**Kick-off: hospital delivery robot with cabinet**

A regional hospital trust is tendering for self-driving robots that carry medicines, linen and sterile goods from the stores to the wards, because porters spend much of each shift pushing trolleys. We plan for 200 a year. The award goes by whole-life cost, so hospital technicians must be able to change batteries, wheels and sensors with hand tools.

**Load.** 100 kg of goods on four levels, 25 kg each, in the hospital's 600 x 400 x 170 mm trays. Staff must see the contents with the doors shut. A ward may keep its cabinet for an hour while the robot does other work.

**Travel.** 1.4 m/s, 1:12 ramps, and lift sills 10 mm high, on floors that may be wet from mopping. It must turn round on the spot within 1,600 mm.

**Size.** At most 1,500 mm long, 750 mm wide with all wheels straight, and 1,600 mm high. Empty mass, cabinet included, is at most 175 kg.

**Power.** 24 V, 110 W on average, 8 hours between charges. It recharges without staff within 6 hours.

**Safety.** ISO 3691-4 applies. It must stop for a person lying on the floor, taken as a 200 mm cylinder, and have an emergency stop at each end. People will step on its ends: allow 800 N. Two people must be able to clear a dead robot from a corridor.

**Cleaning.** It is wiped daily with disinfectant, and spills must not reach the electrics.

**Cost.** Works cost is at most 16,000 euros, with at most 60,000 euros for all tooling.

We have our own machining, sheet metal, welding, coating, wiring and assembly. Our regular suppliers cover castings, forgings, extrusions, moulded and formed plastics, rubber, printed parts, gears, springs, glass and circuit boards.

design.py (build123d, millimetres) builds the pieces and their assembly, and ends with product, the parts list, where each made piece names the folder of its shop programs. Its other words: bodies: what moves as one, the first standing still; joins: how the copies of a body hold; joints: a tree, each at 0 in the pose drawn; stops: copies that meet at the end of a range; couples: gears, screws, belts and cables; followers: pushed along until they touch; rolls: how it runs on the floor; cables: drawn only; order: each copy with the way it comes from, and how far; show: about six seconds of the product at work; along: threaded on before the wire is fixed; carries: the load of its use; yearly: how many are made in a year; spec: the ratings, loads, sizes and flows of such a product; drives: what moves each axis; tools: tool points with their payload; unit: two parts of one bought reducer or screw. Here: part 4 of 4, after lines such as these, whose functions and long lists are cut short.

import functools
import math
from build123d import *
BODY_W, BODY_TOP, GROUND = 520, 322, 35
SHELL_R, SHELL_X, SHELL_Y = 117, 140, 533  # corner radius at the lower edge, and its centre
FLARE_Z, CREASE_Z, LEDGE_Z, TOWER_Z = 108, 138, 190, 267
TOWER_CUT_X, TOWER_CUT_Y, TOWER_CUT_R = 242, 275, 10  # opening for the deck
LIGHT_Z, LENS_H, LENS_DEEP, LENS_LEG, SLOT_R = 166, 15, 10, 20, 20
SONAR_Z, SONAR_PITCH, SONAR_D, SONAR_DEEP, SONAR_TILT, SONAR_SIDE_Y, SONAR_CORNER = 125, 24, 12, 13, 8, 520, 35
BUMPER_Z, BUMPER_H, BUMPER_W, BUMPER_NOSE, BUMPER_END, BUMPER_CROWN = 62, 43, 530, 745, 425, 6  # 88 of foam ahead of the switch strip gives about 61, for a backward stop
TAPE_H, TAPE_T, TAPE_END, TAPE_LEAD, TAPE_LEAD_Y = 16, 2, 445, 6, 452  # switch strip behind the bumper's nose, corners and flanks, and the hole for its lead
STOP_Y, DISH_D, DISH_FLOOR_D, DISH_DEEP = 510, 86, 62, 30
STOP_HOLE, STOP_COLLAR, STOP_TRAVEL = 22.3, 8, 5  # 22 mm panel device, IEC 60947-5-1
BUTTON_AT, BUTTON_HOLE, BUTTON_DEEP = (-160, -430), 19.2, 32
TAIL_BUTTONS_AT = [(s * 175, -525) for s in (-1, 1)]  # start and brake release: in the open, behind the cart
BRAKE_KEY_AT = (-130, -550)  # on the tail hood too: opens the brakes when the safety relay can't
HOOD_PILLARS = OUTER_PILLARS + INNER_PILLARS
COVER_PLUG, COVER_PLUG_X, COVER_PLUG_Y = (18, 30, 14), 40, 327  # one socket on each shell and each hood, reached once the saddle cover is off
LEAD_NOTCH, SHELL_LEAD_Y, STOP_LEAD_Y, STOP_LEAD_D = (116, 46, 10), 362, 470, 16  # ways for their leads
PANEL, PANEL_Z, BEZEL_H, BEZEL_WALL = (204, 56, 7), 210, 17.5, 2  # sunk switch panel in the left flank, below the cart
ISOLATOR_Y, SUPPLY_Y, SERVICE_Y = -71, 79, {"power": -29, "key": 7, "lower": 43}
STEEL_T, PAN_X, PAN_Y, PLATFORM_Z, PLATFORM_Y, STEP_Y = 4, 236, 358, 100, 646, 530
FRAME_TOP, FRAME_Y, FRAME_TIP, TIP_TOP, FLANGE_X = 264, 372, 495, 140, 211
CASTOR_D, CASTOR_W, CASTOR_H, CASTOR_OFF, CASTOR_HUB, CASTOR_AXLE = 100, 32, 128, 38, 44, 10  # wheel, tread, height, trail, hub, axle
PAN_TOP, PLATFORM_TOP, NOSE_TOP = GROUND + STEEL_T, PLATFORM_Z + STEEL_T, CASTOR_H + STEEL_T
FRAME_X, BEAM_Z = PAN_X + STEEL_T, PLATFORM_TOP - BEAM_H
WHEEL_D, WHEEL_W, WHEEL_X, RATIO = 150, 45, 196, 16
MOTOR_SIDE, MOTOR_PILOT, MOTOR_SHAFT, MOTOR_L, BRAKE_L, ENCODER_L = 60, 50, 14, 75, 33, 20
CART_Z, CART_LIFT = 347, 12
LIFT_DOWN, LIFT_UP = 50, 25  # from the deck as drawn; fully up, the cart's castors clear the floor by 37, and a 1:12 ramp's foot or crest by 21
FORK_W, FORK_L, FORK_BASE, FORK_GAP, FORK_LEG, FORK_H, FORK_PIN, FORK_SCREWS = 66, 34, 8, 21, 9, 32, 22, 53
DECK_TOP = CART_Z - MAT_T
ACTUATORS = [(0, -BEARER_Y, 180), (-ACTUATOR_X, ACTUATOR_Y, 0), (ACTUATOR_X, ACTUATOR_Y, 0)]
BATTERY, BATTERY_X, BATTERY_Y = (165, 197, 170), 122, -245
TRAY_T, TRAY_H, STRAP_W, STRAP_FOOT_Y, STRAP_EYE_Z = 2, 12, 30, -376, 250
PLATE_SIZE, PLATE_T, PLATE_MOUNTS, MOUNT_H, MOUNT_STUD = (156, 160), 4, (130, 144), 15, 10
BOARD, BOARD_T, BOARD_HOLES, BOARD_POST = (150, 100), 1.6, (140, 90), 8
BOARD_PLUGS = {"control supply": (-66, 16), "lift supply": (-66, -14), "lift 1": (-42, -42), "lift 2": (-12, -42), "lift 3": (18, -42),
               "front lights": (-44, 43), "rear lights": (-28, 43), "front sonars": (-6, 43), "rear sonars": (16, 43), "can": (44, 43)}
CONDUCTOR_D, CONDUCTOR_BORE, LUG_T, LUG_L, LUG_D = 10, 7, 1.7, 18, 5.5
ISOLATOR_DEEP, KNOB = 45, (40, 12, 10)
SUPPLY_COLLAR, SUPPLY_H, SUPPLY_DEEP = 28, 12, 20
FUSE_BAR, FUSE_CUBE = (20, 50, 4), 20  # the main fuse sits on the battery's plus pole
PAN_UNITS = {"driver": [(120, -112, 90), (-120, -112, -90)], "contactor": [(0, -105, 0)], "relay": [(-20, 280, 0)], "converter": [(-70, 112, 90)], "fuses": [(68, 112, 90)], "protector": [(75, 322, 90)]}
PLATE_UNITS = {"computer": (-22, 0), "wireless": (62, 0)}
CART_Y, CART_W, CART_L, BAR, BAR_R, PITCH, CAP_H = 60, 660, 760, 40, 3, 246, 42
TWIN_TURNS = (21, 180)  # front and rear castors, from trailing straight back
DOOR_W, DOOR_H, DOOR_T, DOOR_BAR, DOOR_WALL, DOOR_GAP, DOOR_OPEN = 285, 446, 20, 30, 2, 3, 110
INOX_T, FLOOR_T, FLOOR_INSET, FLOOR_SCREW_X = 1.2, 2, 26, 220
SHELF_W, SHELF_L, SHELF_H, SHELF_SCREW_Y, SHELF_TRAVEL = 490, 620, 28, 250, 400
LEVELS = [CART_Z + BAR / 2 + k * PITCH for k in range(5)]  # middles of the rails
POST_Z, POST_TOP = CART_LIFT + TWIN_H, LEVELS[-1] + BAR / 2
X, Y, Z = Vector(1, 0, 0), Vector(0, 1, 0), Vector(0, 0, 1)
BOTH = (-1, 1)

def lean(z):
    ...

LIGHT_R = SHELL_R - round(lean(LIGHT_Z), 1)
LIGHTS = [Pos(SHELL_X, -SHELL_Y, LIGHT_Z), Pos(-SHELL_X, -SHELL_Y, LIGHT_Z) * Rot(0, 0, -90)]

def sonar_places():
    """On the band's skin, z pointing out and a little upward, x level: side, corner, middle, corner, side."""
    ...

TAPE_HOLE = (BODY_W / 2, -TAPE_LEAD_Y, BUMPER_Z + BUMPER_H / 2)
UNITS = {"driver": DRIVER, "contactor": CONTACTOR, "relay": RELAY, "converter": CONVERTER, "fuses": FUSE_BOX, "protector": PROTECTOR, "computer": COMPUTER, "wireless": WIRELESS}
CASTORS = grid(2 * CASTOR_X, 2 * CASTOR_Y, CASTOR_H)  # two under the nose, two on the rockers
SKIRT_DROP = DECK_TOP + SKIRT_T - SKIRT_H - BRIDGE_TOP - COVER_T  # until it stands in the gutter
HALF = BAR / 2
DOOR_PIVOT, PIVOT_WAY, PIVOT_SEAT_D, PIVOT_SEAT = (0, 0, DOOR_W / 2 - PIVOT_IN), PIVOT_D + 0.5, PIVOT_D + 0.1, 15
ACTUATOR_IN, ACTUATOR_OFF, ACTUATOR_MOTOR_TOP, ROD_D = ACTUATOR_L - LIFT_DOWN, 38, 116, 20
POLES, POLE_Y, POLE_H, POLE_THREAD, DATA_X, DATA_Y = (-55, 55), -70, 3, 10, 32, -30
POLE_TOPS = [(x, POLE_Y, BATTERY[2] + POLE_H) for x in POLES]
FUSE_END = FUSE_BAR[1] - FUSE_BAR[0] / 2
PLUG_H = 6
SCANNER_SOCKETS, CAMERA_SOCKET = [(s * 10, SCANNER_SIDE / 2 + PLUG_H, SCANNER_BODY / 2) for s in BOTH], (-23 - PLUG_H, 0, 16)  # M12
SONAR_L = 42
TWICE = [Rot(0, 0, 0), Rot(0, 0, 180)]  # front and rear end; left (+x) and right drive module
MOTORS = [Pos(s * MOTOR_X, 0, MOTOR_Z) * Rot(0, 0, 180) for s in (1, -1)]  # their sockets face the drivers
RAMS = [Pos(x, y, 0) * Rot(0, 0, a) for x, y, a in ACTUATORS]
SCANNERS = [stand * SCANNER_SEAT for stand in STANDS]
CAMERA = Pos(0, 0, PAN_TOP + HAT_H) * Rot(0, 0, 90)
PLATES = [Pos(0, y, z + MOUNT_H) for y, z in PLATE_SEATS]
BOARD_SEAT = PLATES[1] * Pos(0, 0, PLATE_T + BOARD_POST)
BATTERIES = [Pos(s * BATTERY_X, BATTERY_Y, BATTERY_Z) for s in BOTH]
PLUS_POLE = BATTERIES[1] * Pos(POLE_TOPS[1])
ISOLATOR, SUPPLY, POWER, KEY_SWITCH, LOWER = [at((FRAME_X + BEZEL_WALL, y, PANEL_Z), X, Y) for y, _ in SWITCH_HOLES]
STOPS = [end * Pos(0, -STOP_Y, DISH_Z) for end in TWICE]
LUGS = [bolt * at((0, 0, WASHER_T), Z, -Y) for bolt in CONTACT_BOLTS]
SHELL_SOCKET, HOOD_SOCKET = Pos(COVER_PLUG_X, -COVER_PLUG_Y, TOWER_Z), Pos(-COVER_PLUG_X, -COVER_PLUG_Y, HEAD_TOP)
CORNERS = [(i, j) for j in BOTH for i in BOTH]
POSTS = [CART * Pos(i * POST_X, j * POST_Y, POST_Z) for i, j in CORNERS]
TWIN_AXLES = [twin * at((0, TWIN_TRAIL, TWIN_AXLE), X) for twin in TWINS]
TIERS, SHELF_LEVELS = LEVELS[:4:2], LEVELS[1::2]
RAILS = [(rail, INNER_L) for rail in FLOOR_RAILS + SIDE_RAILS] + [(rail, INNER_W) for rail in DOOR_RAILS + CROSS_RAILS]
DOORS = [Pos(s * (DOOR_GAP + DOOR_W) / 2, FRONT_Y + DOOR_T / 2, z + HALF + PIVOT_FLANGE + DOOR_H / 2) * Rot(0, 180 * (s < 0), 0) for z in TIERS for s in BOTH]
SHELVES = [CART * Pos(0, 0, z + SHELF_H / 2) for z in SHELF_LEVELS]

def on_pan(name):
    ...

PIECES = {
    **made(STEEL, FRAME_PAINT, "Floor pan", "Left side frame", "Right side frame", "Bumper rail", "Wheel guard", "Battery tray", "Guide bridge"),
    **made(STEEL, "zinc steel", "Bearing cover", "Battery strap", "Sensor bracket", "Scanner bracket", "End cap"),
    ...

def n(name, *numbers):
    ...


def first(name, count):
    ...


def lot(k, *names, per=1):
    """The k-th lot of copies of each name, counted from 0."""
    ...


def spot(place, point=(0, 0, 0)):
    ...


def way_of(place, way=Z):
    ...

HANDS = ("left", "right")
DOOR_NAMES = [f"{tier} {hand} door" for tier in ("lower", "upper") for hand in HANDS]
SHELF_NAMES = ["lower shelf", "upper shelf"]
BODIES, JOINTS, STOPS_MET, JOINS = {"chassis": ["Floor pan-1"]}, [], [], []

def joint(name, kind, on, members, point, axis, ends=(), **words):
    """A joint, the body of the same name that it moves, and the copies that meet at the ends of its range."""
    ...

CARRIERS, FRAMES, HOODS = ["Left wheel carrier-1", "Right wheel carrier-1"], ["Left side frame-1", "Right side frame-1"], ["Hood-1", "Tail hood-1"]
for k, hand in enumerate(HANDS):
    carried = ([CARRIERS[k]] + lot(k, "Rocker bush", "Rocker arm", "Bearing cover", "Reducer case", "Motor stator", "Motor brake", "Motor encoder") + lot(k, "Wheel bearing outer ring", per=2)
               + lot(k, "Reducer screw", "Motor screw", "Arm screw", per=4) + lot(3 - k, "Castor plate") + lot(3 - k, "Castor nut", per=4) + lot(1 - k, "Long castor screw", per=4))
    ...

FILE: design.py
for k, (centre, on) in enumerate(zip(CASTORS, ("chassis", "chassis", "right suspension", "left suspension"))):
    joint(f"castor {k + 1} swivel", "hinge", on, lot(k, "Castor fork"), centre, Z)
    joint(f"castor {k + 1} wheel", "hinge", f"castor {k + 1} swivel", lot(k, "Castor wheel"), Vector(centre) + (0, CASTOR_OFF, CASTOR_D / 2 - CASTOR_H), X)
lifted = (["Lift deck-1", "Deck mat-1", "Camera window-1"] + first("Coupling pin", 2) + first("Actuator rod", 3) + lot(1, "Actuator fork", "Actuator pin", per=3) + lot(1, "Fork screw", per=6)
          + lot(0, "Guide shaft", "Stop washer", "Foot screw", per=2) + first("Short buffer", 4))
joint("lift", "slide", "chassis", lifted, (0, 0, DECK_TOP), Z, range=[-LIFT_DOWN, LIFT_UP], ends=[["Short buffer-2", "Lift bush-1"], ["Short buffer-1", "Lift bush-1"]])
joint("skirt", "slide", "lift", ["Deck skirt-1"], (0, 0, DECK_TOP), Z, range=[0, LIFT_DOWN - SKIRT_DROP], lifts_off=True, ends=[["Deck skirt-1", "Lift deck-1"]])
for k, end in enumerate(("front", "rear")):
    joint(f"{end} stop", "slide", "chassis", [f"{end.title()} stop head-1"], spot(STOPS[k]), -Z, range=[0, STOP_TRAVEL], holds_by=[f"{end.title()} stop head-1", f"Stop button body-{k + 1}"])
COUNTS = {"Post": 4, "Slot cover": 8, "Post button": 2, "Cart castor stem": 4, "Stem screw": 4, "Floor rail": 4, "Side rail": 6, "Door rail": 3, "Cross rail": 7, "Connector screw": 40, "Hole plug": 8, "Side pane": 8, "Side gasket": 8,
          "Rear pane": 2, "Rear gasket": 2, "Border rivet": 8, "Tier floor": 2, "Floor screw": 8, "Pin socket": 1, "Pin slot": 1, "Socket screw": 4, "Socket nut": 4, "Slot nut": 20, "Cap": 1, "Cap spacer": 4, "Cap screw": 4,
          "Slide track": 4, "Slide spacer": 8, "Slide screw": 8, "Pivot bush": 4, "Door stay case": 4, "Door catch": 2, "Catch screw": 4}
# The cart only stands on the deck, and is left on the floor when the deck sinks
SET_DOWN = LIFT_DOWN - CART_LIFT  # the deck sinks this much further than the cart
joint("cart", "slide", "lift", [copy for name, count in COUNTS.items() for copy in first(name, count)] + n("Large washer", 3, 4, 5, 6), (0, CART_Y, CART_Z), Z, range=[0, SET_DOWN], lifts_off=True, comes_out=True, ends=[["Cross rail-4", "Deck mat-1"]])
# All four castors have a direction lock: the green pedal at the rear, the red pedal's first notch in front. It is set before the cart is pushed into its bay, and
# catches as each castor trails straight, so the lane is 560 wide. Unlocked, a castor turns without end on the lone cart, and has no stop of its own.
# Its range here is only the outer half turn that the drive unit's covers leave it while they stand beside it
TWIN_STOPS = [((-15, "Nose shell-1"), (195, "Nose shell-1")), ((-9.5, "Bumper-2"), (195, "Tail shell-1"))]  # front and rear: outward from trailing straight back, and what the tyre meets there
for k, (axle, (i, j)) in enumerate(zip(TWIN_AXLES, CORNERS)):
    pedals = lot(k, "Cart castor red pedal") + (lot(k - 2, "Cart castor green pedal") if j > 0 else [])
    tyres, stops = lot(k, "Cart castor tyre", per=2)[::-i], TWIN_STOPS[j > 0]
    joint(f"cart castor {k + 1} swivel", "hinge", "cart", lot(k, "Cart castor body") + pedals, spot(POSTS[k]), -i * Z, range=[angle - TWIN_TURNS[j > 0] for angle, _ in stops],
          holds_by=lot(k, "Cart castor body", "Cart castor stem"), ends=[[tyre, cover] for tyre, (_, cover) in zip(tyres, stops)])
    joint(f"cart castor {k + 1} wheel", "hinge", f"cart castor {k + 1} swivel", lot(k, "Cart castor wheels") + lot(k, "Cart castor tyre", per=2), spot(axle), way_of(axle))
for k, name in enumerate(DOOR_NAMES):
    leaf = lot(k, "Hinge stile", "Handle stile", "Door pane", "Handle", "Catch strike", "Door pivot", "Door stay pin") + lot(k, "Door bar", "Handle screw", "Handle plug", per=2) + lot(k, "Corner key", per=4)
    shut = [f"Catch strike-{k + 1}", f"Door catch-{k // 2 + 1}"]
    joint(name, "hinge", "cart", leaf, spot(DOORS[k], (DOOR_PIVOT[2], 0, 0)), Z * BOTH[k % 2], range=[0, DOOR_OPEN],
          holds_by=lot(k, "Door stay pin", "Door stay case"), ends=[shut, [f"Hinge stile-{k + 1}", f"Post-{k % 2 + 1}"]])
for k, name in enumerate(SHELF_NAMES):
    tray = lot(k, "Shelf", "Shelf guard", "Guard post") + lot(k, "Shelf rib", "Slide runner", "Slide lever", per=2) + lot(k, "Shelf screw", per=4)
    slide = lot(2 * k, "Slide runner", "Slide track")
    joint(name, "slide", "cart", tray, spot(SHELVES[k]), -Y, range=[0, SHELF_TRAVEL], after={door: DOOR_OPEN for door in DOOR_NAMES[2 * k : 2 * k + 2]}, holds_by=slide, ends=[slide, slide])


# ---- Joins
def join(how, parts, to):
    """Each part to one copy, or the parts dealt out evenly among several."""
    JOINS.extend([part, to[k * len(to) // len(parts)], how] for k, part in enumerate(parts))


SHELLS = ["Nose shell-1", "Tail shell-1"]
join("weld", FRAMES + first("Battery tray", 2) + first("Wheel guard", 2) + first("Bumper rail", 2), ["Floor pan-1"])  # MIG, stitched
for frame in FRAMES:
    join("weld", first("Bumper rail", 2), [frame])
join("press", first("Rocker bush", 2), CARRIERS)
join("glue", first("Rocker buffer", 4), ["Floor pan-1"])  # self-adhesive
for gutter in first("Side gutter", 2):
    join("weld", first("End gutter", 2), [gutter])  # TIG, tight
join("weld", first("Drain tube", 2), first("End gutter", 2))
join("press", first("Wheel bearing inner ring", 4), first("Wheel shaft", 2))
join("clamp", first("Reducer input", 2), first("Motor rotor", 2))
join("press", first("Short buffer", 4), first("Guide shaft", 2))
join("glue", ["Deck mat-1", "Camera window-1"], ["Lift deck-1"])
join("glue", first("Battery pad", 2), first("Battery strap", 2))
join("glue", first("Cable clip", 10), FRAMES)
join("glue", first("Cover socket", 4), [SHELLS[0], "Head plate-1", SHELLS[1], "Head plate-2"])
for name, count in (("Light lens", 4), ("Sonar", 10), ("Scanner shade", 2), ("Bumper switch", 2), ("Bumper", 2)):
    join("glue", first(name, count), SHELLS)  # silicone, which can be cut out again; switch strip and bumper on adhesive tape
join("glue", first("Light strip", 4), first("Light lens", 4))
join("glue", first("Pillar buffer", 4), first("Shell pillar", 4))  # self-adhesive
join("glue", first("Hood pillar", 2 * len(HOOD_PILLARS)), HOODS)
join("glue", first("Dish tube", 2), HOODS)
join("glue", first("End lip", 2) + first("Side lip", 2), ["Saddle cover-1"])
for kind, count in (("Side", 8), ("Rear", 2)):
    join("glue", first(f"{kind} gasket", count), first(f"{kind} pane", count))  # a film of silicone, on which it slides in
join("snap", first("Border rivet", 8), first("Rear pane", 2))
join("snap", first("Slot cover", 8), first("Post", 4))
join("glue", first("Post button", 2), ["Post-2"])
join("snap", first("Handle plug", 8), first("Handle stile", 4))
join("snap", first("Hole plug", 8), first("Floor rail", 4))
join("press", first("Pivot bush", 4), n("Door rail", 1, 2))  # the leaf keeps them in
join("press", first("Door stay case", 4), n("Door rail", 2, 3))
join("weld", first("Shelf rib", 4), first("Shelf", 2))  # spot welds
for part, to in (("Shelf guard", "Shelf"), ("Guard post", "Shelf"), ("Guard post", "Shelf guard")):
    join("weld", first(part, 2), first(to, 2))  # TIG
join("glue", first("Corner key", 16), [stile for k in range(4) for stile in lot(k, "Handle stile", "Hinge stile")])
join("glue", first("Corner key", 16), [bar for k in range(4) for bar in 2 * lot(k, "Door bar", per=2)])
for name, keys in (("Door pivot", (4, 3)), ("Door stay pin", (3, 4))):  # a left leaf is a right one turned over
    join("glue", first(name, 4), [f"Corner key-{4 * k + keys[k % 2]}" for k in range(4)])  # retaining compound
join("glue", first("Catch strike", 4), first("Handle stile", 4))


# ---- Order of assembly
def put(members, way=None, travel=40):
    return {"put": members, **({"from": [round(v, 6) for v in Vector(way)], "travel": travel} if way else {})}


def bench(name, steps, way, travel):
    """Built aside, then put in as one."""
    return [{"group": name, "steps": steps}, put([f"@{name}"], way, travel)]


def drive_module(k):
    out, one, two, four = X * (1, -1)[k], functools.partial(lot, k), functools.partial(lot, k, per=2), functools.partial(lot, k, per=4)
    rings = ("Wheel bearing outer ring", "Wheel bearing inner ring")
    shaft = [put(one("Wheel shaft")), put(one("Reducer key", "Wheel key"), Z, 15)]
    steps = [put([CARRIERS[k]]), put(one("Rocker bush"), out, 55), put(lot(2 * k, *rings), out, 50), put(one("Bearing spacer"), out), put(lot(2 * k + 1, *rings), out),
             *bench(f"{HANDS[k]} shaft", shaft, out, 90), put(one("Circlip"), -out, 45), put(one("Reducer case", "Reducer output", "Reducer input", "Reducer clamp screw"), -out, 45), put(one("Bearing cover"), out, 50),
             put(four("Reducer screw"), out, 70), put(one("Motor stator", "Motor rotor", "Motor brake", "Motor encoder"), Z, 60), put(four("Motor screw"), Z, 130),
             put(one("Rocker arm"), -Z), put(four("Arm screw"), -Z, 50)]
    return [{"group": f"{HANDS[k]} drive", "steps": steps}, {"put": [f"@{HANDS[k]} drive"], "path": [list(-out * 45), [0, 0, 250]]}]


def castor(k, screws):
    return [put(lot(k, "Castor plate", "Castor fork", "Castor wheel"), -Z, 80), put(screws, -Z, 40), put(lot(k, "Castor nut", per=4), Z, 20)]


def rocker(k):
    """The castor through the pan's notch, and the drive wheel through the arch."""
    out = X * (1, -1)[k]
    return [*castor(3 - k, lot(1 - k, "Long castor screw", per=4)), put(lot(k, "Drive wheel hub", "Drive wheel tread", "Taper bush"), out, 60),
            put(lot(k, "End cap", "Rocker washer"), out, 20), put(lot(k, "Shaft screw", "Rocker screw"), out, 30)]


def actuator(k):
    steps = [put(lot(k, "Actuator housing", "Actuator motor", "Actuator rod")), put(lot(k, "Actuator fork"), -Z), put(lot(k + 3, "Actuator fork"), Z), put(n("Actuator pin", k + 1, k + 4), way_of(RAMS[k], X), 50)]
    inward = [-ACTUATORS[k][0] / 10, 6 * (k > 0), 20]  # past the rocker's arm and its shaft
    return [{"group": f"actuator {k + 1}", "steps": steps}, {"put": [f"@actuator {k + 1}"], "path": [inward, [0, 0, 240]]}, put(lot(k, "Fork screw", per=2), -Z, 20)]


def lift_guide(k):
    steps = [put(lot(k, "Guide bridge")), put(lot(k, "Lift bush"), Z, 80), put(lot(k, "Bush screw", per=2), Z, 20), put(lot(k, "Guide shaft"), Z, 140), put(lot(2 * k + 1, "Short buffer"), Z, 25),
             put(lot(2 * k, "Short buffer"), -Z, 25), put(lot(k, "Stop washer"), -Z, 10), put(lot(k, "Foot screw"), -Z, 25)]
    return bench(f"lift guide {k + 1}", steps, Z, 220)


def gutter():
    steps = [put(first("Side gutter", 2)), put(["End gutter-1"], -Y), put(["End gutter-2"], Y), put(first("Drain tube", 2), -Z, 20)]
    return [*bench("gutter", steps, Z, 320), put(first("Sealing washer", 8), Z, 15), put(first("Bridge screw", 8), Z, 25)]


def sensor(name, bracket, place, screws):
    steps = [put([bracket]), put([name], way_of(place), 15), put(screws, way_of(place, -Z), 50)]
    return bench(name.lower().replace("-", " "), steps, Z, 260)


def panel_parts(part):
    return lot(0, f"Isolator{part}", f"Key switch{part}", f"Supply socket{part}") + first(f"Service button{part}", 2)


def end_covers(k):
    end, name = TWICE[k], ("nose", "tail")[k]
    shell = [put([SHELLS[k]]), put(lot(k, "Scanner shade") + lot(2 * k, "Cover socket"), Z, 90)]
    for j, light in enumerate(LIGHTS):
        shell += bench(f"{name} light {j + 1}", [put(lot(2 * k + j, "Light lens")), put(lot(2 * k + j, "Light strip"), way_of(end * light, Vector(-1, 1, 0).normalized()))], way_of(end * light, Vector(1, -1, 0).normalized()), 40)
    shell += [put(lot(5 * k + j, "Sonar"), way_of(end * place, -Z), 15) for j, place in enumerate(sonar_places())]
    shell += [put(lot(k, "Bumper switch"), way_of(end, -Y), 230), put(lot(k, "Bumper"), way_of(end, -Y), 260)]
    count = len(HOOD_PILLARS)
    release = [put(lot(0, "Release button", "Release button seal", "Brake key", "Brake key seal"), Z), put(["Release button nut-1", "Brake key nut-1"], -Z, 55)] * k
    hood = [put([HOODS[k]]), put(lot(k, "Hood pillar", per=count), -Z, 60), put(lot(k, "Stop button body", "Stop button seal") + [("Front stop head-1", "Rear stop head-1")[k]], Z, 50), put(lot(k, "Start button", "Start button seal"), Z),
            put(lot(k, "Stop button nut", "Start button nut"), -Z, 55), *release, put(lot(k, "Dish tube", "Stop button contacts"), -Z), put(lot(k, "Head plate"), -Z),
            put(first("Pillar screw", 4 + (k + 1) * count)[-count:], -Z, 20), put(lot(2 * k + 1, "Cover socket"), Z, 20)]
    return [*bench(f"{name} shell", shell, Z, 330), *bench(f"{name} hood", hood, Z, 100), put(lot(k, "Head plate screw", "Cover standoff", per=2), Z, 20)]


def battery(k):
    """Sideways through the frame, over the tray's rim; the strap comes from the nose."""
    strap = {"group": f"strap {k + 1}", "steps": [put(lot(k, "Battery strap")), put(lot(k, "Battery pad"), -Z)]}
    return [{"put": lot(k, "Battery"), "path": [[0, 0, TRAY_H - 1], [BOTH[k] * 240, 0, 0]]}, strap, {"put": [f"@strap {k + 1}"], "path": [[0, 0, 6], [BOTH[k] * 10, -80, 0], [0, 0, 220]]},
            put(lot(k, "Strap screw"), Z, 20), put(lot(k + 2, "Strap screw"), -Y, 20)]


RAIL_NAMES = first("Floor rail", 4) + first("Side rail", 6) + first("Door rail", 3) + first("Cross rail", 7)


def rail_steps(name, nuts=()):
    """A rail, the nuts in its slots, and the two connector screws whose heads slide into the next profile."""
    k = RAIL_NAMES.index(name)
    place, length = RAILS[k]
    return [put([name]), *[put([nut], way_of(place), length) for nut in nuts], *[put(lot(2 * k + j, "Connector screw"), way_of(place, s * Z), 30) for j, s in enumerate(BOTH)]]


def drop(name, steps, z):
    return bench(name.lower().replace("-", " "), steps, Z, POST_TOP + 60 - z)


def floor_frame(t):
    left, right = lot(t, "Floor rail", per=2)
    steps = [*rail_steps(left), *bench(f"tier {t + 1} second rail", rail_steps(right), X, 40)]
    for j in range(2):
        bearer = rail_steps(f"Cross rail-{4 + 2 * t + j}", lot(2 * t + j, "Slot nut", per=2) + (lot(j, "Socket nut", per=2)[:: (-1, 1)[j]] if t == 0 else []))
        if t == 0:
            bearer += [put([("Pin socket-1", "Pin slot-1")[j]], Y * (1, -1)[j], 20), put(lot(j + 1, "Large washer", per=2), Y * (1, -1)[j], 10), put(lot(j, "Socket screw", per=2), Y * (1, -1)[j], 80)]
        steps += bench(f"tier {t + 1} bearer {j + 1}", bearer, Y * BOTH[j], 260)
    return steps + [put(lot(2 * t + j, "Hole plug", per=2), X * s, 10) for j, s in enumerate(BOTH)]


def door(k):
    hinge, keys = X * BOTH[k % 2], lot(k, "Corner key", per=4)
    ups = [way_of(DOORS[k], s * Z) for s in BOTH]
    stile = [put(lot(k, "Hinge stile")), *[put([key], way, 55) for key, way in zip(keys[2:], ups)]]
    return [put(lot(k, "Handle stile")), *[put([key], way, 55) for key, way in zip(keys, ups)], put(lot(k, "Door bar", per=2), hinge, 60), put(lot(k, "Door pane"), hinge, DOOR_W),
            *bench(f"{DOOR_NAMES[k]} stile", stile, hinge, 60), put(lot(k, "Door pivot"), -Z, 20), put(lot(k, "Door stay pin", "Door stay case"), Z, 20),
            put(lot(k, "Handle"), -Y, 10), put(lot(k, "Handle screw", per=2), Y), put(lot(k, "Handle plug", per=2) + lot(k, "Catch strike"), Y, 10)]


def door_rail(t):
    """To change a leaf, its rail's two connectors are slackened and the rail is driven 15 up the posts."""
    steps = rail_steps(f"Door rail-{t + 1}")
    if t < 2:
        steps += [put(lot(t, "Pivot bush", per=2), Z, 12)]
    if t > 0:
        steps += [put(lot(t - 1, "Door catch"), -Z, 10), put(lot(t - 1, "Catch screw", per=2), -Z, 25)]
    return drop(f"Door rail-{t + 1}", steps, LEVELS[2 * t]) + drop(f"Cross rail-{t + 1}", rail_steps(f"Cross rail-{t + 1}"), LEVELS[2 * t])


def pane(kind, k, z):
    """Dry, with 5 of play in the slots."""
    return put(lot(k, f"{kind} pane"), Z, POST_TOP + 60 - z)


def tier(t):
    z, steps = TIERS[t], []
    for j, s in enumerate(BOTH):
        k, inward = 2 * t + j, -s * X
        rail = rail_steps(f"Side rail-{k + 1}", lot(k + 6, "Slot nut", per=2))
        rail += [put(lot(k, "Slide spacer", per=2), inward, 10), put(lot(k, "Slide track", "Slide runner", "Slide lever"), inward, 20), put(lot(k, "Slide screw", per=2), inward, 55)]
        steps += [pane("Side", 4 * t + j, z), *drop(f"Side rail-{k + 1}", rail, z + PITCH), pane("Side", 4 * t + j + 2, z + PITCH)]
    shelf = [put(lot(t, "Shelf")), put(lot(t, "Shelf rib", per=2), -Z), put(lot(t, "Shelf guard"), -Y, 15), put(lot(t, "Guard post"), -Y, 15)]
    return [*drop(f"floor frame {t + 1}", floor_frame(t), z), *door_rail(t), put(lot(t, "Tier floor"), Z, POST_TOP - z), put(lot(t, "Floor screw", per=4), Z, 15), *steps, pane("Rear", t, z),
            *drop(SHELF_NAMES[t], shelf, z + PITCH), *[{"put": lot(2 * t + j, "Shelf screw", per=2), "path": [[-s * 15, 0, 0], [0, 0, -40], [0, -CART_L, 0]]} for j, s in enumerate(BOTH)],
            *[step for k in (2 * t, 2 * t + 1) for step in drop(DOOR_NAMES[k], door(k), z)]]


def cart():
    steps = [put(first("Post", 4)), *tier(0), *tier(1), *door_rail(2)]
    for j in range(2):
        steps += drop(f"Side rail-{j + 5}", rail_steps(f"Side rail-{j + 5}", n("Slot nut", 9 + j, 11 + j)), LEVELS[-1])
    steps += [put(first("Side gasket", 8)[j::2], -s * X, 12) for j, s in enumerate(BOTH)] + [put(first("Rear gasket", 2), -Y, 12), put(first("Border rivet", 8), -Y, 18)]
    for k in range(4):
        twin = [copy for name in (f"cart castor {k + 1} swivel", f"cart castor {k + 1} wheel") for copy in BODIES[name]]
        steps += [put(lot(k, "Cart castor stem") + twin, -Z, 30), put(lot(k, "Stem screw"), -Z, 150)]
    return steps + [put(first("Cap spacer", 4), Z, 10), put(["Cap-1"], Z, 50), put(first("Cap screw", 4), Z, 60)]


ORDER = [
    put(["Floor pan-1"]), put(first("Battery tray", 2) + first("Wheel guard", 2), Z, 250), put(FRAMES[:1], X), put(FRAMES[1:], -X), put(["Bumper rail-1"], -Y, 230), put(["Bumper rail-2"], Y, 230),
    *[step for k in range(2) for step in castor(k, lot(k, "Castor screw", per=4))], put(first("Rocker buffer", 4), Z, 15),
    put(["Charge block-1"], -Z), put(first("Block screw", 2), Z, 25), put(first("Contact tube", 2), Z, 65), put(first("Charge contact", 2), -Z, 15),
    put(first("Large washer", 2), Z, 10), put(first("Ring terminal", 2), Z, 10), put(first("Contact screw", 2), Z, 80),
    put(first("Shell pillar", 4), Z, 10), put(first("Pillar screw", 4), -Z, 20), put(first("Pillar buffer", 4), Z, 10),
    *drive_module(0), *drive_module(1), put(["Rocker spacer-1"], Z, 200), put(["Rocker shaft-1"], X, 2 * FRAME_X + 10), *rocker(0), *rocker(1),
    put(["Switch bezel-1"], X, 20), put(panel_parts("") + panel_parts(" seal"), X, 60), put(panel_parts(" nut"), -X, 50),
    *[step for k in range(3) for step in actuator(k)],
    put(first("Servo driver", 2) + ["Contactor-1", "Safety relay-1", "Converter-1", "Fuse box-1", "Charge protector-1"], Z, 240),
    put(first("Rubber mount", 8), Z, 15), put(first("Electronics plate", 2), Z, 160), put(first("Plate nut", 8), Z, 15), put(["Computer-1", "Wireless module-1"], Z, 150), put(first("Computer screw", 4), Z, 15),
    put(first("Board standoff", 4), Z, 15), put(["Control board-1"], Z, 140), put(first("Board screw", 4), Z, 15), put(lot(0, "Cable clip", per=5), -X, 30), put(lot(1, "Cable clip", per=5), X, 30),
    *[step for k in range(2) for step in sensor(*lot(k, "Laser scanner", "Scanner bracket"), SCANNERS[k], lot(k, "Sensor screw", per=4))],
    *sensor("Docking camera-1", "Sensor bracket-1", CAMERA, n("Sensor screw", 9, 10)), put(first("Unit screw", 20), Z, 20),
    *lift_guide(0), *lift_guide(1), *gutter(), *bench("deck", [put(["Lift deck-1"]), put(["Camera window-1"], -Z, 30), put(["Deck mat-1"], Z)], Z, 40),
    put(lot(1, "Fork screw", per=6), Z, 15), put(first("Coupling pin", 2), Z, 30), put(["Deck skirt-1"], Z, 90),
    *battery(0), *battery(1), put(["Main fuse-1"], Z, 15), put(["Pole screw-1"], Z, 20), *end_covers(0), *end_covers(1),
    *[put(lot(k, name, per=per), X * (1, -1)[k], 35) for k in range(2) for name, per in (("Sill spacer", 2), ("Sill", 1), ("Sill screw", 2))],
    *bench("saddle", [put(["Saddle cover-1"]), put(first("End lip", 2), -Z, 250), put(first("Side lip", 2), -Z, 250)], Z, 300), put(first("Cover screw", 4), Z, 15),
    {"group": "cart", "steps": cart()},  # it stands on the floor, and the drive unit backs under it with the deck down
    {"put": ["@cart"], "path": [[0, 0, -CART_LIFT], [0, BUMPER_NOSE + CART_L / 2, 0]], "aside": {"Deck skirt-1": [0, 0, -SKIRT_DROP], **{copy: [0, 0, -LIFT_DOWN] for copy in BODIES["lift"]}}},
    *[put(lot(2 * k + m, "Slot cover"), way, 15) for k, (i, j) in enumerate(CORNERS) for m, way in enumerate((i * X, j * Y))], put(first("Post button", 2), -Y, 10),
]

# ---- Electrics
# Rails
#   25.6 V, 60 A        two 12.8 V 50 Ah batteries in series; main fuse on the plus pole, then the isolator and the fuse box; 10 mm2
#   charging, 10 A      from the contacts through the protector (its diode keeps them dead off the dock) to a 15 A way of the fuse box; 2.5 mm2
#   outside, 15 A       a hand charger or a spare battery on the flank's socket feeds the fuse box through the protector's second diode, past batteries, main fuse and isolator;
#                       with those dead or open, lower and brake release still work, and so does every stop; 2.5 mm2
#   24 V drives, 40 A   own fuse, through the contactor's first pole (6 mm2) to each servo driver (4 mm2)
#   24 V lift, 10 A     own fuse, through the contactor's second pole to J2 of the control board, with its own minus core from the minus bar; 1.5 mm2; 6 A with the rated goods
#   24 V control, 15 A  own fuse, to the converter (2.5 mm2); from its 5 A ways to J1 of the control board (0.6 A, a finer plug than J2), the drivers' logic, and the safety relay, which feeds the scanners; 0.75 mm2
#   24 V release, 3 A   own fuse, through the safety relay's contact pair, which is open at rest and in every stop, to both brakes; 0.5 mm2
#   12 V, 8 A           from the converter to the computer, whose USB gives 5 V to the camera and the wireless module
#   5 V and 3.3 V       made on the control board, for its controller, its CAN transceiver and the sonars
# Drivers and inputs
#   wheel motors        own servo driver each, by the phase cable (1.5 mm2, 30 A peak); brakes from its brake output, encoders to its encoder input
#   lift actuators      one H-bridge each on the control board, which limits it to 2.9 A; the same cable brings back the Hall encoder
#   safety relay        takes the stop, start, release and lower buttons, the key switch, the bumper switches, the scanners' protective outputs, and both encoders by the drivers' safety cables
#   scanners' fields    chosen by the relay from wheel speed and direction: in travel as wide as the cart, and 0.6 m long, or 1.2 over 0.5 m/s; between the cart's posts only under 0.1 m/s
#   travel              forward to 1.4 m/s, speeding up at 0.5 m/s2; backward, with the tail leading, to 0.2 m/s, which the relay watches
#   ramps               downward to 0.7 m/s, held by the computer, which slows before each ramp on its map; its inertial sensor is only a check, since it notices a ramp too late
#   protective stop     the drivers brake at 2 m/s2, or at 1 when backward (safe stop 1); at standstill the relay turns their torque off and the brakes close; logic and encoders stay on
#   emergency stop      the same ramp; after 0.8 s at the latest the relay also drops the contactor; the drivers' precharge limits the inrush at the next start
#   key switch          at "service" the relay keeps the torque off, and heeds the release and lower buttons; at "run" they do nothing
#   brake release       hold to run, on the tail hood: the relay opens the brakes only while it is held, and closes them at any stop button, bumper or leading field, and over 0.3 m/s
#   brake key           on the tail hood, springs back: while held, it bridges the relay's release pair at the relay's plugs, past every stop;
#                       the drivers' brake outputs are set to stay closed while their logic is fed, so that the release supply alone opens the brakes;
#                       so the relay also opens its release pair, and shuts the brakes, when a driver reports a trip or lost power by CAN, or falls silent
#   lift                fully up for travel; the wheels only creep while it is anywhere between its ends
#   lower               held down, the relay closes the contactor with the drivers' torque off, and the control board sets the cart down without the computer
#   power               starts the computer, or shuts it down
#   data                scanners by Ethernet to the computer; CAN from it by both batteries (charge, current, temperature), both drivers and the relay to the control board
#   covers              each shell's lights, sonars and bumper switch, and each hood's buttons, are wired on the bench to one socket, and lift off with it
RED, BLACK, ORANGE, SIGNAL, YELLOW, BLUE = (f"{colour} plastic" for colour in ("red", "black", "orange", "grey", "yellow", "blue"))
CABLE_BEND, LANE_Y, LANE_Z = 3.5, 305, (247.5, 253.2, 240)  # bends in diameters; the lanes run through the clips


def cable(d, finish, *corners):
    points, radius = [Vector(c) for c in corners], CABLE_BEND * d
    ways = [(b - a).normalized() for a, b in zip(points, points[1:])]
    through = [(points[0], ways[0])]
    for corner, a, b in zip(points[1:], ways, ways[1:]):
        half = math.radians(a.get_angle(b)) / 2
        leg, middle = radius * math.tan(half), corner + (b - a).normalized() * radius * (1 / math.cos(half) - 1)
        through += [(corner - a * leg, a), (middle, (a + b).normalized()), (corner + b * leg, b)]
    through.append((points[-1], ways[-1]))
    return {"d": d, "finish": finish, "through": [["chassis", [round(v, 2) for v in p], [round(v, 3) for v in way]] for p, way in through]}


def level(z, *spots):
    return [(*tuple(p)[:2], z) for p in spots]


def arch(a, b, z, *via):
    """Up from one plug, along at a height, and down to the other."""
    return [a, *level(z, a, *via, b), b]


def lane(side, k, front=None, rear=None):
    """Along one side frame; it ends beyond the last clips unless told otherwise, the outer cables furthest out."""
    x, end = side * (PAN_X - 5.5 - 6 * (k % 4)), LANE_Y + 6 * (3 - k % 4)
    return level(LANE_Z[k // 4], (x, -end if front is None else front), (x, end if rear is None else rear))


def along(front, run, rear):
    """Both ends are given from their plugs; a corner with no height lies at the lane's."""
    return [p if len(tuple(p)) == 3 else (*p, run[0][2]) for p in (*front, *run, *rear[::-1])]


def rising(p):
    return [p, tuple(p)[:2]]


def low(p, z, *via):
    """Up from a plug, and on at a height that passes under the covers' own leads."""
    return [p, *level(z, p, *via)]


def plug(name, k, dx=0, dy=0, copy=0):
    place = on_pan(name)[copy] if name in PAN_UNITS else PLATES[0] * Pos(*PLATE_UNITS[name], PLATE_T)
    return spot(place, (dx, (k - 1.5) * UNITS[name][1] / 5 + dy, UNITS[name][2] + PLUG_H))


def driver(k, number, dx=0, dy=0):
    """A plug of the left or right driver, counted from the outside; dx is toward its motor."""
    return plug("driver", number, dx * (1, -1)[k], dy, k)


def header(name):
    return spot(BOARD_SEAT, (*BOARD_PLUGS[name], BOARD_T))


def pole(k, j):
    return spot(BATTERIES[k], Vector(POLE_TOPS[j]) - Y * 4)


def gauge(k, side):
    return spot(BATTERIES[k], (side * DATA_X, DATA_Y, BATTERY[2] + POLE_H))


def behind(place, deep, run, x=0, y=0):
    """Straight out of the back of a switch."""
    return [spot(place, (x, y, -deep)), spot(place, (x, y, -deep - run))]


def cover_plug(k, socket, dx, z):
    """From a cover's socket toward the middle, and down through the notch."""
    face = spot(TWICE[k] * socket, (dx, COVER_PLUG[1] / 2, COVER_PLUG[2] / 2))
    turn = (face[0], BOTH[k] * (TOWER_CUT_Y + 11))
    return [face, (*turn, face[2]), (*turn, z)]


def scanner(k, j, z, *via):
    socket = SCANNER_SOCKETS[j]
    turn = spot(SCANNERS[k], Vector(socket) + Y * 19)
    return [spot(SCANNERS[k], socket), *low(turn, z, *via)]


def motor_cable(k, d, finish, start, reach, height):
    """A free loop from the driver to a socket on the rocking motor."""
    s, socket = (1, -1)[k], spot(MOTORS[k], (0, MOTOR_SIDE / 2 + reach, height))
    lead = cable(d, finish, start, Vector(start) + Z * 30)
    lead["through"] += [[f"{HANDS[k]} suspension", [socket[0] + s * 4, socket[1] - 35, socket[2] + 2], [-0.2 * s, 0.98, 0]], [f"{HANDS[k]} suspension", socket, [0, 1, 0]]]
    return lead


def sonar_end(place, side, run):
    return [spot(place, (side * (SONAR_L / 2 + out), 0, 2.5 - SONAR_DEEP)) for out in (0, run)]


def cover_leads(k):
    """What stays in the nose's or the tail's covers, drawn for the nose: diameter, colour and corners."""
    sonars, strip_r, top = sonar_places(), LIGHT_R - LENS_DEEP - 1.8, TOWER_Z - 19
    runs = ((10, 10), (10, 135), (135, 10), (10, 10))
    leads = [(3, SIGNAL, sonar_end(a, 1, out) + sonar_end(b, -1, back)[::-1]) for a, b, (out, back) in zip(sonars, sonars[1:], runs)]
    leads += [(3, BLACK, level(LIGHT_Z, *[(s * (SHELL_X - LENS_LEG - dx), -SHELL_Y - strip_r - dy) for s in BOTH for dx, dy in ((0, 0), (30, 0), (60, 4))[::-s]]))]
    wall, under, skin = FRAME_X + 5.7, LEDGE_Z - 16, SHELL_X + SHELL_R - lean(TAPE_HOLE[2]) + TAPE_T / 2
    tape = [(skin, *TAPE_HOLE[1:]), (wall, *TAPE_HOLE[1:]), (wall, -TAPE_LEAD_Y, under - 25), (wall, -TAPE_LEAD_Y + 20, under)]
    sonar = [*sonar_end(sonars[-1], 1, 25), (wall - 3, -TAPE_LEAD_Y + 14, under)]
    light = level(LIGHT_Z, (SHELL_X + strip_r, LENS_LEG - SHELL_Y), (SHELL_X + strip_r, -TAPE_LEAD_Y + 8))
    for (finish, start), dx in zip(((YELLOW, tape), (SIGNAL, sonar), (BLACK, light)), (5, 0, -5)):
        riser, back = (FLANGE_X - 6, -420 + dx), spot(SHELL_SOCKET, (dx, -COVER_PLUG[1] / 2, COVER_PLUG[2] / 2))
        leads += [(3, finish, [*start, (*riser, start[-1][2]), *level(top, riser, (back[0], -SHELL_LEAD_Y)), (back[0], -SHELL_LEAD_Y, back[2]), back])]
    backs = [spot(HOOD_SOCKET, (dx, -COVER_PLUG[1] / 2, COVER_PLUG[2] / 2)) for dx in (4, -4)]
    stop = [(2, 19 - STOP_Y, top + 2), (2, -STOP_LEAD_Y - 2, top + 2), *level(backs[0][2], (2, -STOP_LEAD_Y - 2), (backs[0][0], -440)), backs[0]]
    button = (BUTTON_AT, TAIL_BUTTONS_AT[0])[k]
    start = [(*button, BODY_TOP - BUTTON_DEEP), *level(backs[1][2], button, (-150, -372), (backs[1][0], -372)), backs[1]]
    leads += [(3, YELLOW, stop), (3, YELLOW, start)]
    if k:
        button, back = TAIL_BUTTONS_AT[1], spot(HOOD_SOCKET, (0, -COVER_PLUG[1] / 2, COVER_PLUG[2] - 3))
        leads += [(3, YELLOW, [(*button, BODY_TOP - BUTTON_DEEP), *level(backs[0][2], button, (160, -445)), (60, -435, back[2] + 8), (back[0], -385, back[2] + 8), (back[0], -360, back[2]), back])]
        back = spot(HOOD_SOCKET, (0, -COVER_PLUG[1] / 2, 3))
        leads += [(3, RED, [(*BRAKE_KEY_AT, BODY_TOP - BUTTON_DEEP), *level(back[2], BRAKE_KEY_AT, (back[0], -420)), back])]
    return [cable(d, finish, *[spot(TWICE[k], p) for p in corners]) for d, finish, corners in leads]


ACTUATOR_TOPS = [spot(ram, (0, ACTUATOR_OFF, PAN_TOP + FORK_PIN + ACTUATOR_MOTOR_TOP)) for ram in RAMS]
CHARGE_LEADS = [[spot(lug, (LUG_L + run, 0, LUG_D / 2 + rise)) for run, rise in ((0, 0), (8, 0), (34, 7), (165, 7), (190, 35))] for lug in LUGS]
FUSE_LEAD = [spot(PLUS_POLE, (0, FUSE_END + run, FUSE_CUBE / 2)) for run in (0, 40)]
CAMERA_LEAD = [spot(CAMERA, Vector(CAMERA_SOCKET) - X * run) for run in (0, 20)]
CABLES = [
    # Supply
    cable(7, RED, *arch(pole(0, 1), pole(1, 0), 240)),
    cable(7, RED, *FUSE_LEAD, *behind(ISOLATOR, ISOLATOR_DEEP, 26, -5)[::-1]),
    cable(7, RED, *behind(ISOLATOR, ISOLATOR_DEEP, 36, 5), *low(plug("fuses", 0, 6), PANEL_Z)[::-1]),
    cable(7, BLACK, *along(rising(pole(0, 0)), lane(-1, 8, rear=72), rising(plug("fuses", 0, -6)))),
    *[cable(5, colour, *lead, *low(plug("protector", 3, 4 * s), lead[-1][2])[::-1]) for s, colour, lead in zip((-1, 1), (RED, BLACK), CHARGE_LEADS)],
    cable(8, BLACK, *arch(plug("protector", 1), plug("fuses", 1, 6), 135, (70, 240))),
    cable(7, BLACK, *behind(SUPPLY, SUPPLY_DEEP, 97), (125, 140, 170), *low(plug("protector", 2), 152, (56, 200))[::-1]),
    cable(12, BLACK, *arch(plug("fuses", 2, -6), plug("contactor", 2), 158, (38, 45), (38, -40))),
    *[cable(10, ORANGE, *arch(plug("contactor", 0, 6 * s), driver(k, 2, -2), 178)) for k, s in enumerate((1, -1))],
    cable(7, BLACK, *arch(plug("fuses", 3, -6), plug("contactor", 3, 7), 132, (32, -40))),
    cable(7, BLACK, *arch(plug("contactor", 3, -7), header("lift supply"), 178, (-38, -40), (-38, 160), (-60, 220))),
    cable(8, BLACK, *arch(plug("fuses", 3, 6), plug("converter", 0, 10), 112)),
    cable(6, BLACK, *arch(plug("converter", 2, 10), header("control supply"), 192, (-70, 240))),
    cable(5, BLACK, *arch(plug("converter", 1, 10), plug("relay", 0, -7), 168)),
    cable(5, BLACK, *arch(plug("converter", 1, -10), driver(1, 1, 4, 6), 166, (-140, 60), (-140, -60))),
    cable(5, BLACK, *arch(driver(1, 1, -4, 6), driver(0, 1, -4, 6), 196)),
    cable(5, BLACK, *along(low(plug("computer", 3, -18), 232, (-150, -350)), lane(-1, 5, rear=60), rising(plug("converter", 3)))),
    # Stop circuit and switch panel
    cable(4, YELLOW, *arch(plug("contactor", 3), plug("relay", 0), 186, (-29, -40), (-29, 200))),
    *[cable(5, YELLOW, *along(rising(driver(k, 0, 4, -6)), lane(s, 3, front=-50), rising(plug("relay", 2 - k, 7 * s, 4)))) for k, s in enumerate((1, -1))],
    cable(4, YELLOW, *along(cover_plug(0, HOOD_SOCKET, 0, LANE_Z[0] + 1), lane(-1, 0), rising(plug("relay", 1, -7, -4)))),
    cable(3, YELLOW, *along(cover_plug(0, SHELL_SOCKET, 5, LANE_Z[0]), lane(1, 2), rising(plug("relay", 3, 7, -4)))),
    cable(5, YELLOW, *along(scanner(0, 1, 226, (100, -400), (150, -350)), lane(1, 4), rising(plug("relay", 3, 7, 4)))),
    cable(4, YELLOW, *cover_plug(1, HOOD_SOCKET, 0, 215), *low(plug("relay", 2, 7, -4), 215)[::-1]),
    cable(3, YELLOW, *cover_plug(1, SHELL_SOCKET, -5, 240), *low(plug("relay", 2, -7), 190)[::-1]),
    cable(5, YELLOW, *scanner(1, 0, 205), *low(plug("relay", 3, 0, 4), 205)[::-1]),
    cable(4, RED, *arch(plug("fuses", 1, -6), plug("relay", 0, 4, -5), 166, (30, 200))),
    cable(4, RED, *arch(plug("relay", 1, 0, -4), driver(0, 0, -4, -6), 186, (45, 215), (136, 160), (136, -50))),
    cable(4, RED, *arch(driver(0, 0, -4, 6), driver(1, 0, -4, 6), 206)),
    cable(4, RED, *cover_plug(1, HOOD_SOCKET, 5, 238), *low(plug("relay", 1, 0, 4), 238)[::-1]),
    *[cable(3, YELLOW, *behind(switch, BUTTON_DEEP, run, 0, 4), *low(plug("relay", 1, 7, dy), 230, (60, 215 + 2 * dy), (125, 110 + 2 * dy))[::-1]) for switch, run, dy in ((KEY_SWITCH, 40, -4), (LOWER, 30, 4))],
    cable(3, SIGNAL, *along(low(plug("computer", 3, 18), 232, (150, -345)), lane(1, 5, rear=-54), [*behind(POWER, BUTTON_DEEP, 16), (194, SERVICE_Y["power"], 236)])),
    # Data
    cable(5, BLUE, *arch(plug("computer", 3), gauge(0, -1), 238)),
    cable(5, BLUE, *arch(gauge(0, 1), gauge(1, -1), 232, (0, -300))),
    cable(5, BLUE, *arch(gauge(1, 1), driver(0, 0, 4, 6), 232)),
    cable(5, BLUE, *arch(driver(0, 1, 4, -6), driver(1, 1, 4, -6), 216)),
    cable(5, BLUE, *along(rising(driver(1, 0, 4, 6)), lane(-1, 2, front=-70), rising(plug("relay", 0, 7)))),
    cable(5, BLUE, *arch(plug("relay", 3, -7), header("can"), 180)),
    cable(5, SIGNAL, *along(low(plug("computer", 2, -18), 226, (-150, -362)), lane(-1, 4), scanner(1, 1, 226, (-150, 355)))),
    cable(5, SIGNAL, *scanner(0, 0, 226), *low(plug("computer", 0), 226)[::-1]),
    cable(4, BLACK, *arch(plug("computer", 1), plug("wireless", 1), 220)),
    cable(4, BLACK, *low(plug("computer", 2, 18), 224, (32, -380), (32, -90), CAMERA_LEAD[1]), *CAMERA_LEAD[::-1]),
    # Lift, lights and sonars
    cable(5, BLACK, *along(rising(ACTUATOR_TOPS[0]), lane(-1, 1), low(header("lift 1"), 215, (-150, 350)))),
    *[cable(5, BLACK, *arch(ACTUATOR_TOPS[k], header(f"lift {k + 1}"), 200)) for k in (1, 2)],
    *[cable(3, finish, *along(cover_plug(0, SHELL_SOCKET, dx, LANE_Z[0]), lane(1, k), low(header(f"front {name}"), 215 + dx, (150, 360)))) for k, (name, finish, dx) in enumerate((("lights", BLACK, -5), ("sonars", SIGNAL, 0)))],
    *[cable(3, finish, *cover_plug(1, SHELL_SOCKET, dx, 232), *low(header(f"rear {name}"), 232)[::-1]) for name, finish, dx in (("lights", BLACK, 5), ("sonars", SIGNAL, 0))],
]
for k in range(2):
    CABLES += [motor_cable(k, 7, ORANGE, driver(k, 3, 3, 5), 12, MOTOR_L - 14), motor_cable(k, 4, BLACK, driver(k, 3, 0, -6), 10, MOTOR_L + 15),
               motor_cable(k, 5, SIGNAL, driver(k, 2, 6, 0), 6, MOTOR_L + BRAKE_L + 8), *cover_leads(k)]


GOODS_KG = 100
WHEEL_DRIVE = {"rated": 9.2, "peak": 27, "speed": 1080, "brake": True}  # 0.64 and 1.9 N m x 16 x 0.9; 1.4 m/s at 2,880 rpm
LIFT_DRIVE = {"rated": 3000, "peak": 4000, "speed": 10, "brake": True}

product = {
    "name": "Hospital delivery robot with cabinet cart",
    "yearly": 200,
    "pieces": PIECES,
    "bodies": BODIES,
    "joins": JOINS,
    "joints": JOINTS,
    "stops": STOPS_MET,
    "couples": [{"follows": f"{hand} rotor", "drive": f"{hand} wheel", "ratio": RATIO * (1, -1)[k], "between": lot(k, "Reducer input", "Reducer output"), "unit": True} for k, hand in enumerate(HANDS)],
    "followers": [{"joint": "skirt", "between": ["Deck skirt-1", "Side gutter-1"], "toward": -1}],
    "drives": [*[{"joint": f"{hand} wheel", "by": lot(k, "Motor stator", "Motor rotor"), **WHEEL_DRIVE} for k, hand in enumerate(HANDS)],
               {"joint": "lift", "by": lot(0, "Actuator housing", "Actuator rod"), **LIFT_DRIVE}],  # the first of three actuators, which their encoders keep in step
    "tools": [{"on": "Tier floor-2", "at": [0, CART_Y, TIERS[1] + HALF + FLOOR_T], "payload_kg": GOODS_KG}],  # the goods lie on all four levels; this is their middle
    "rolls": {"along": [0, -1, 0], "wheels": [[f"{hand} wheel", f"Drive wheel tread-{k + 1}"] for k, hand in enumerate(HANDS)] + [[f"castor {k} wheel", f"Castor wheel-{k}"] for k in range(1, 5)]},
    "carries": [{"on": [level], "newtons": GOODS_KG * 10 / 4} for level in first("Tier floor", 2) + first("Shelf", 2)],
    "cables": CABLES,
    "order": ORDER,
    "show": [{"light": True, "seconds": 0.3},
             {"move": {"lift": LIFT_UP}, "seconds": 0.4},
             {"move": {"roll": 700}, "seconds": 1.5},
             {"move": {"lift": -CART_LIFT}, "seconds": 0.5},
             {"move": {"lift": -LIFT_DOWN, "cart": SET_DOWN}, "seconds": 0.7},
             {"move": {door: 100 for door in DOOR_NAMES}, "seconds": 0.9},
             {"move": {shelf: 300 for shelf in SHELF_NAMES}, "seconds": 0.7},
             {"move": {shelf: 0 for shelf in SHELF_NAMES}, "seconds": 0.6},
             {"move": {door: 0 for door in DOOR_NAMES}, "seconds": 0.8},
             {"move": {"lift": -CART_LIFT, "cart": 0}, "seconds": 0.6},
             {"move": {"lift": LIFT_UP}, "seconds": 0.5},
             {"move": {"roll": 0}, "seconds": 1.3}],
    "spec": {"grams": 135000, "size": [None, None, POST_TOP + CAP_H], "volts": 24, "watts": 110, "run_hours": 8},
}
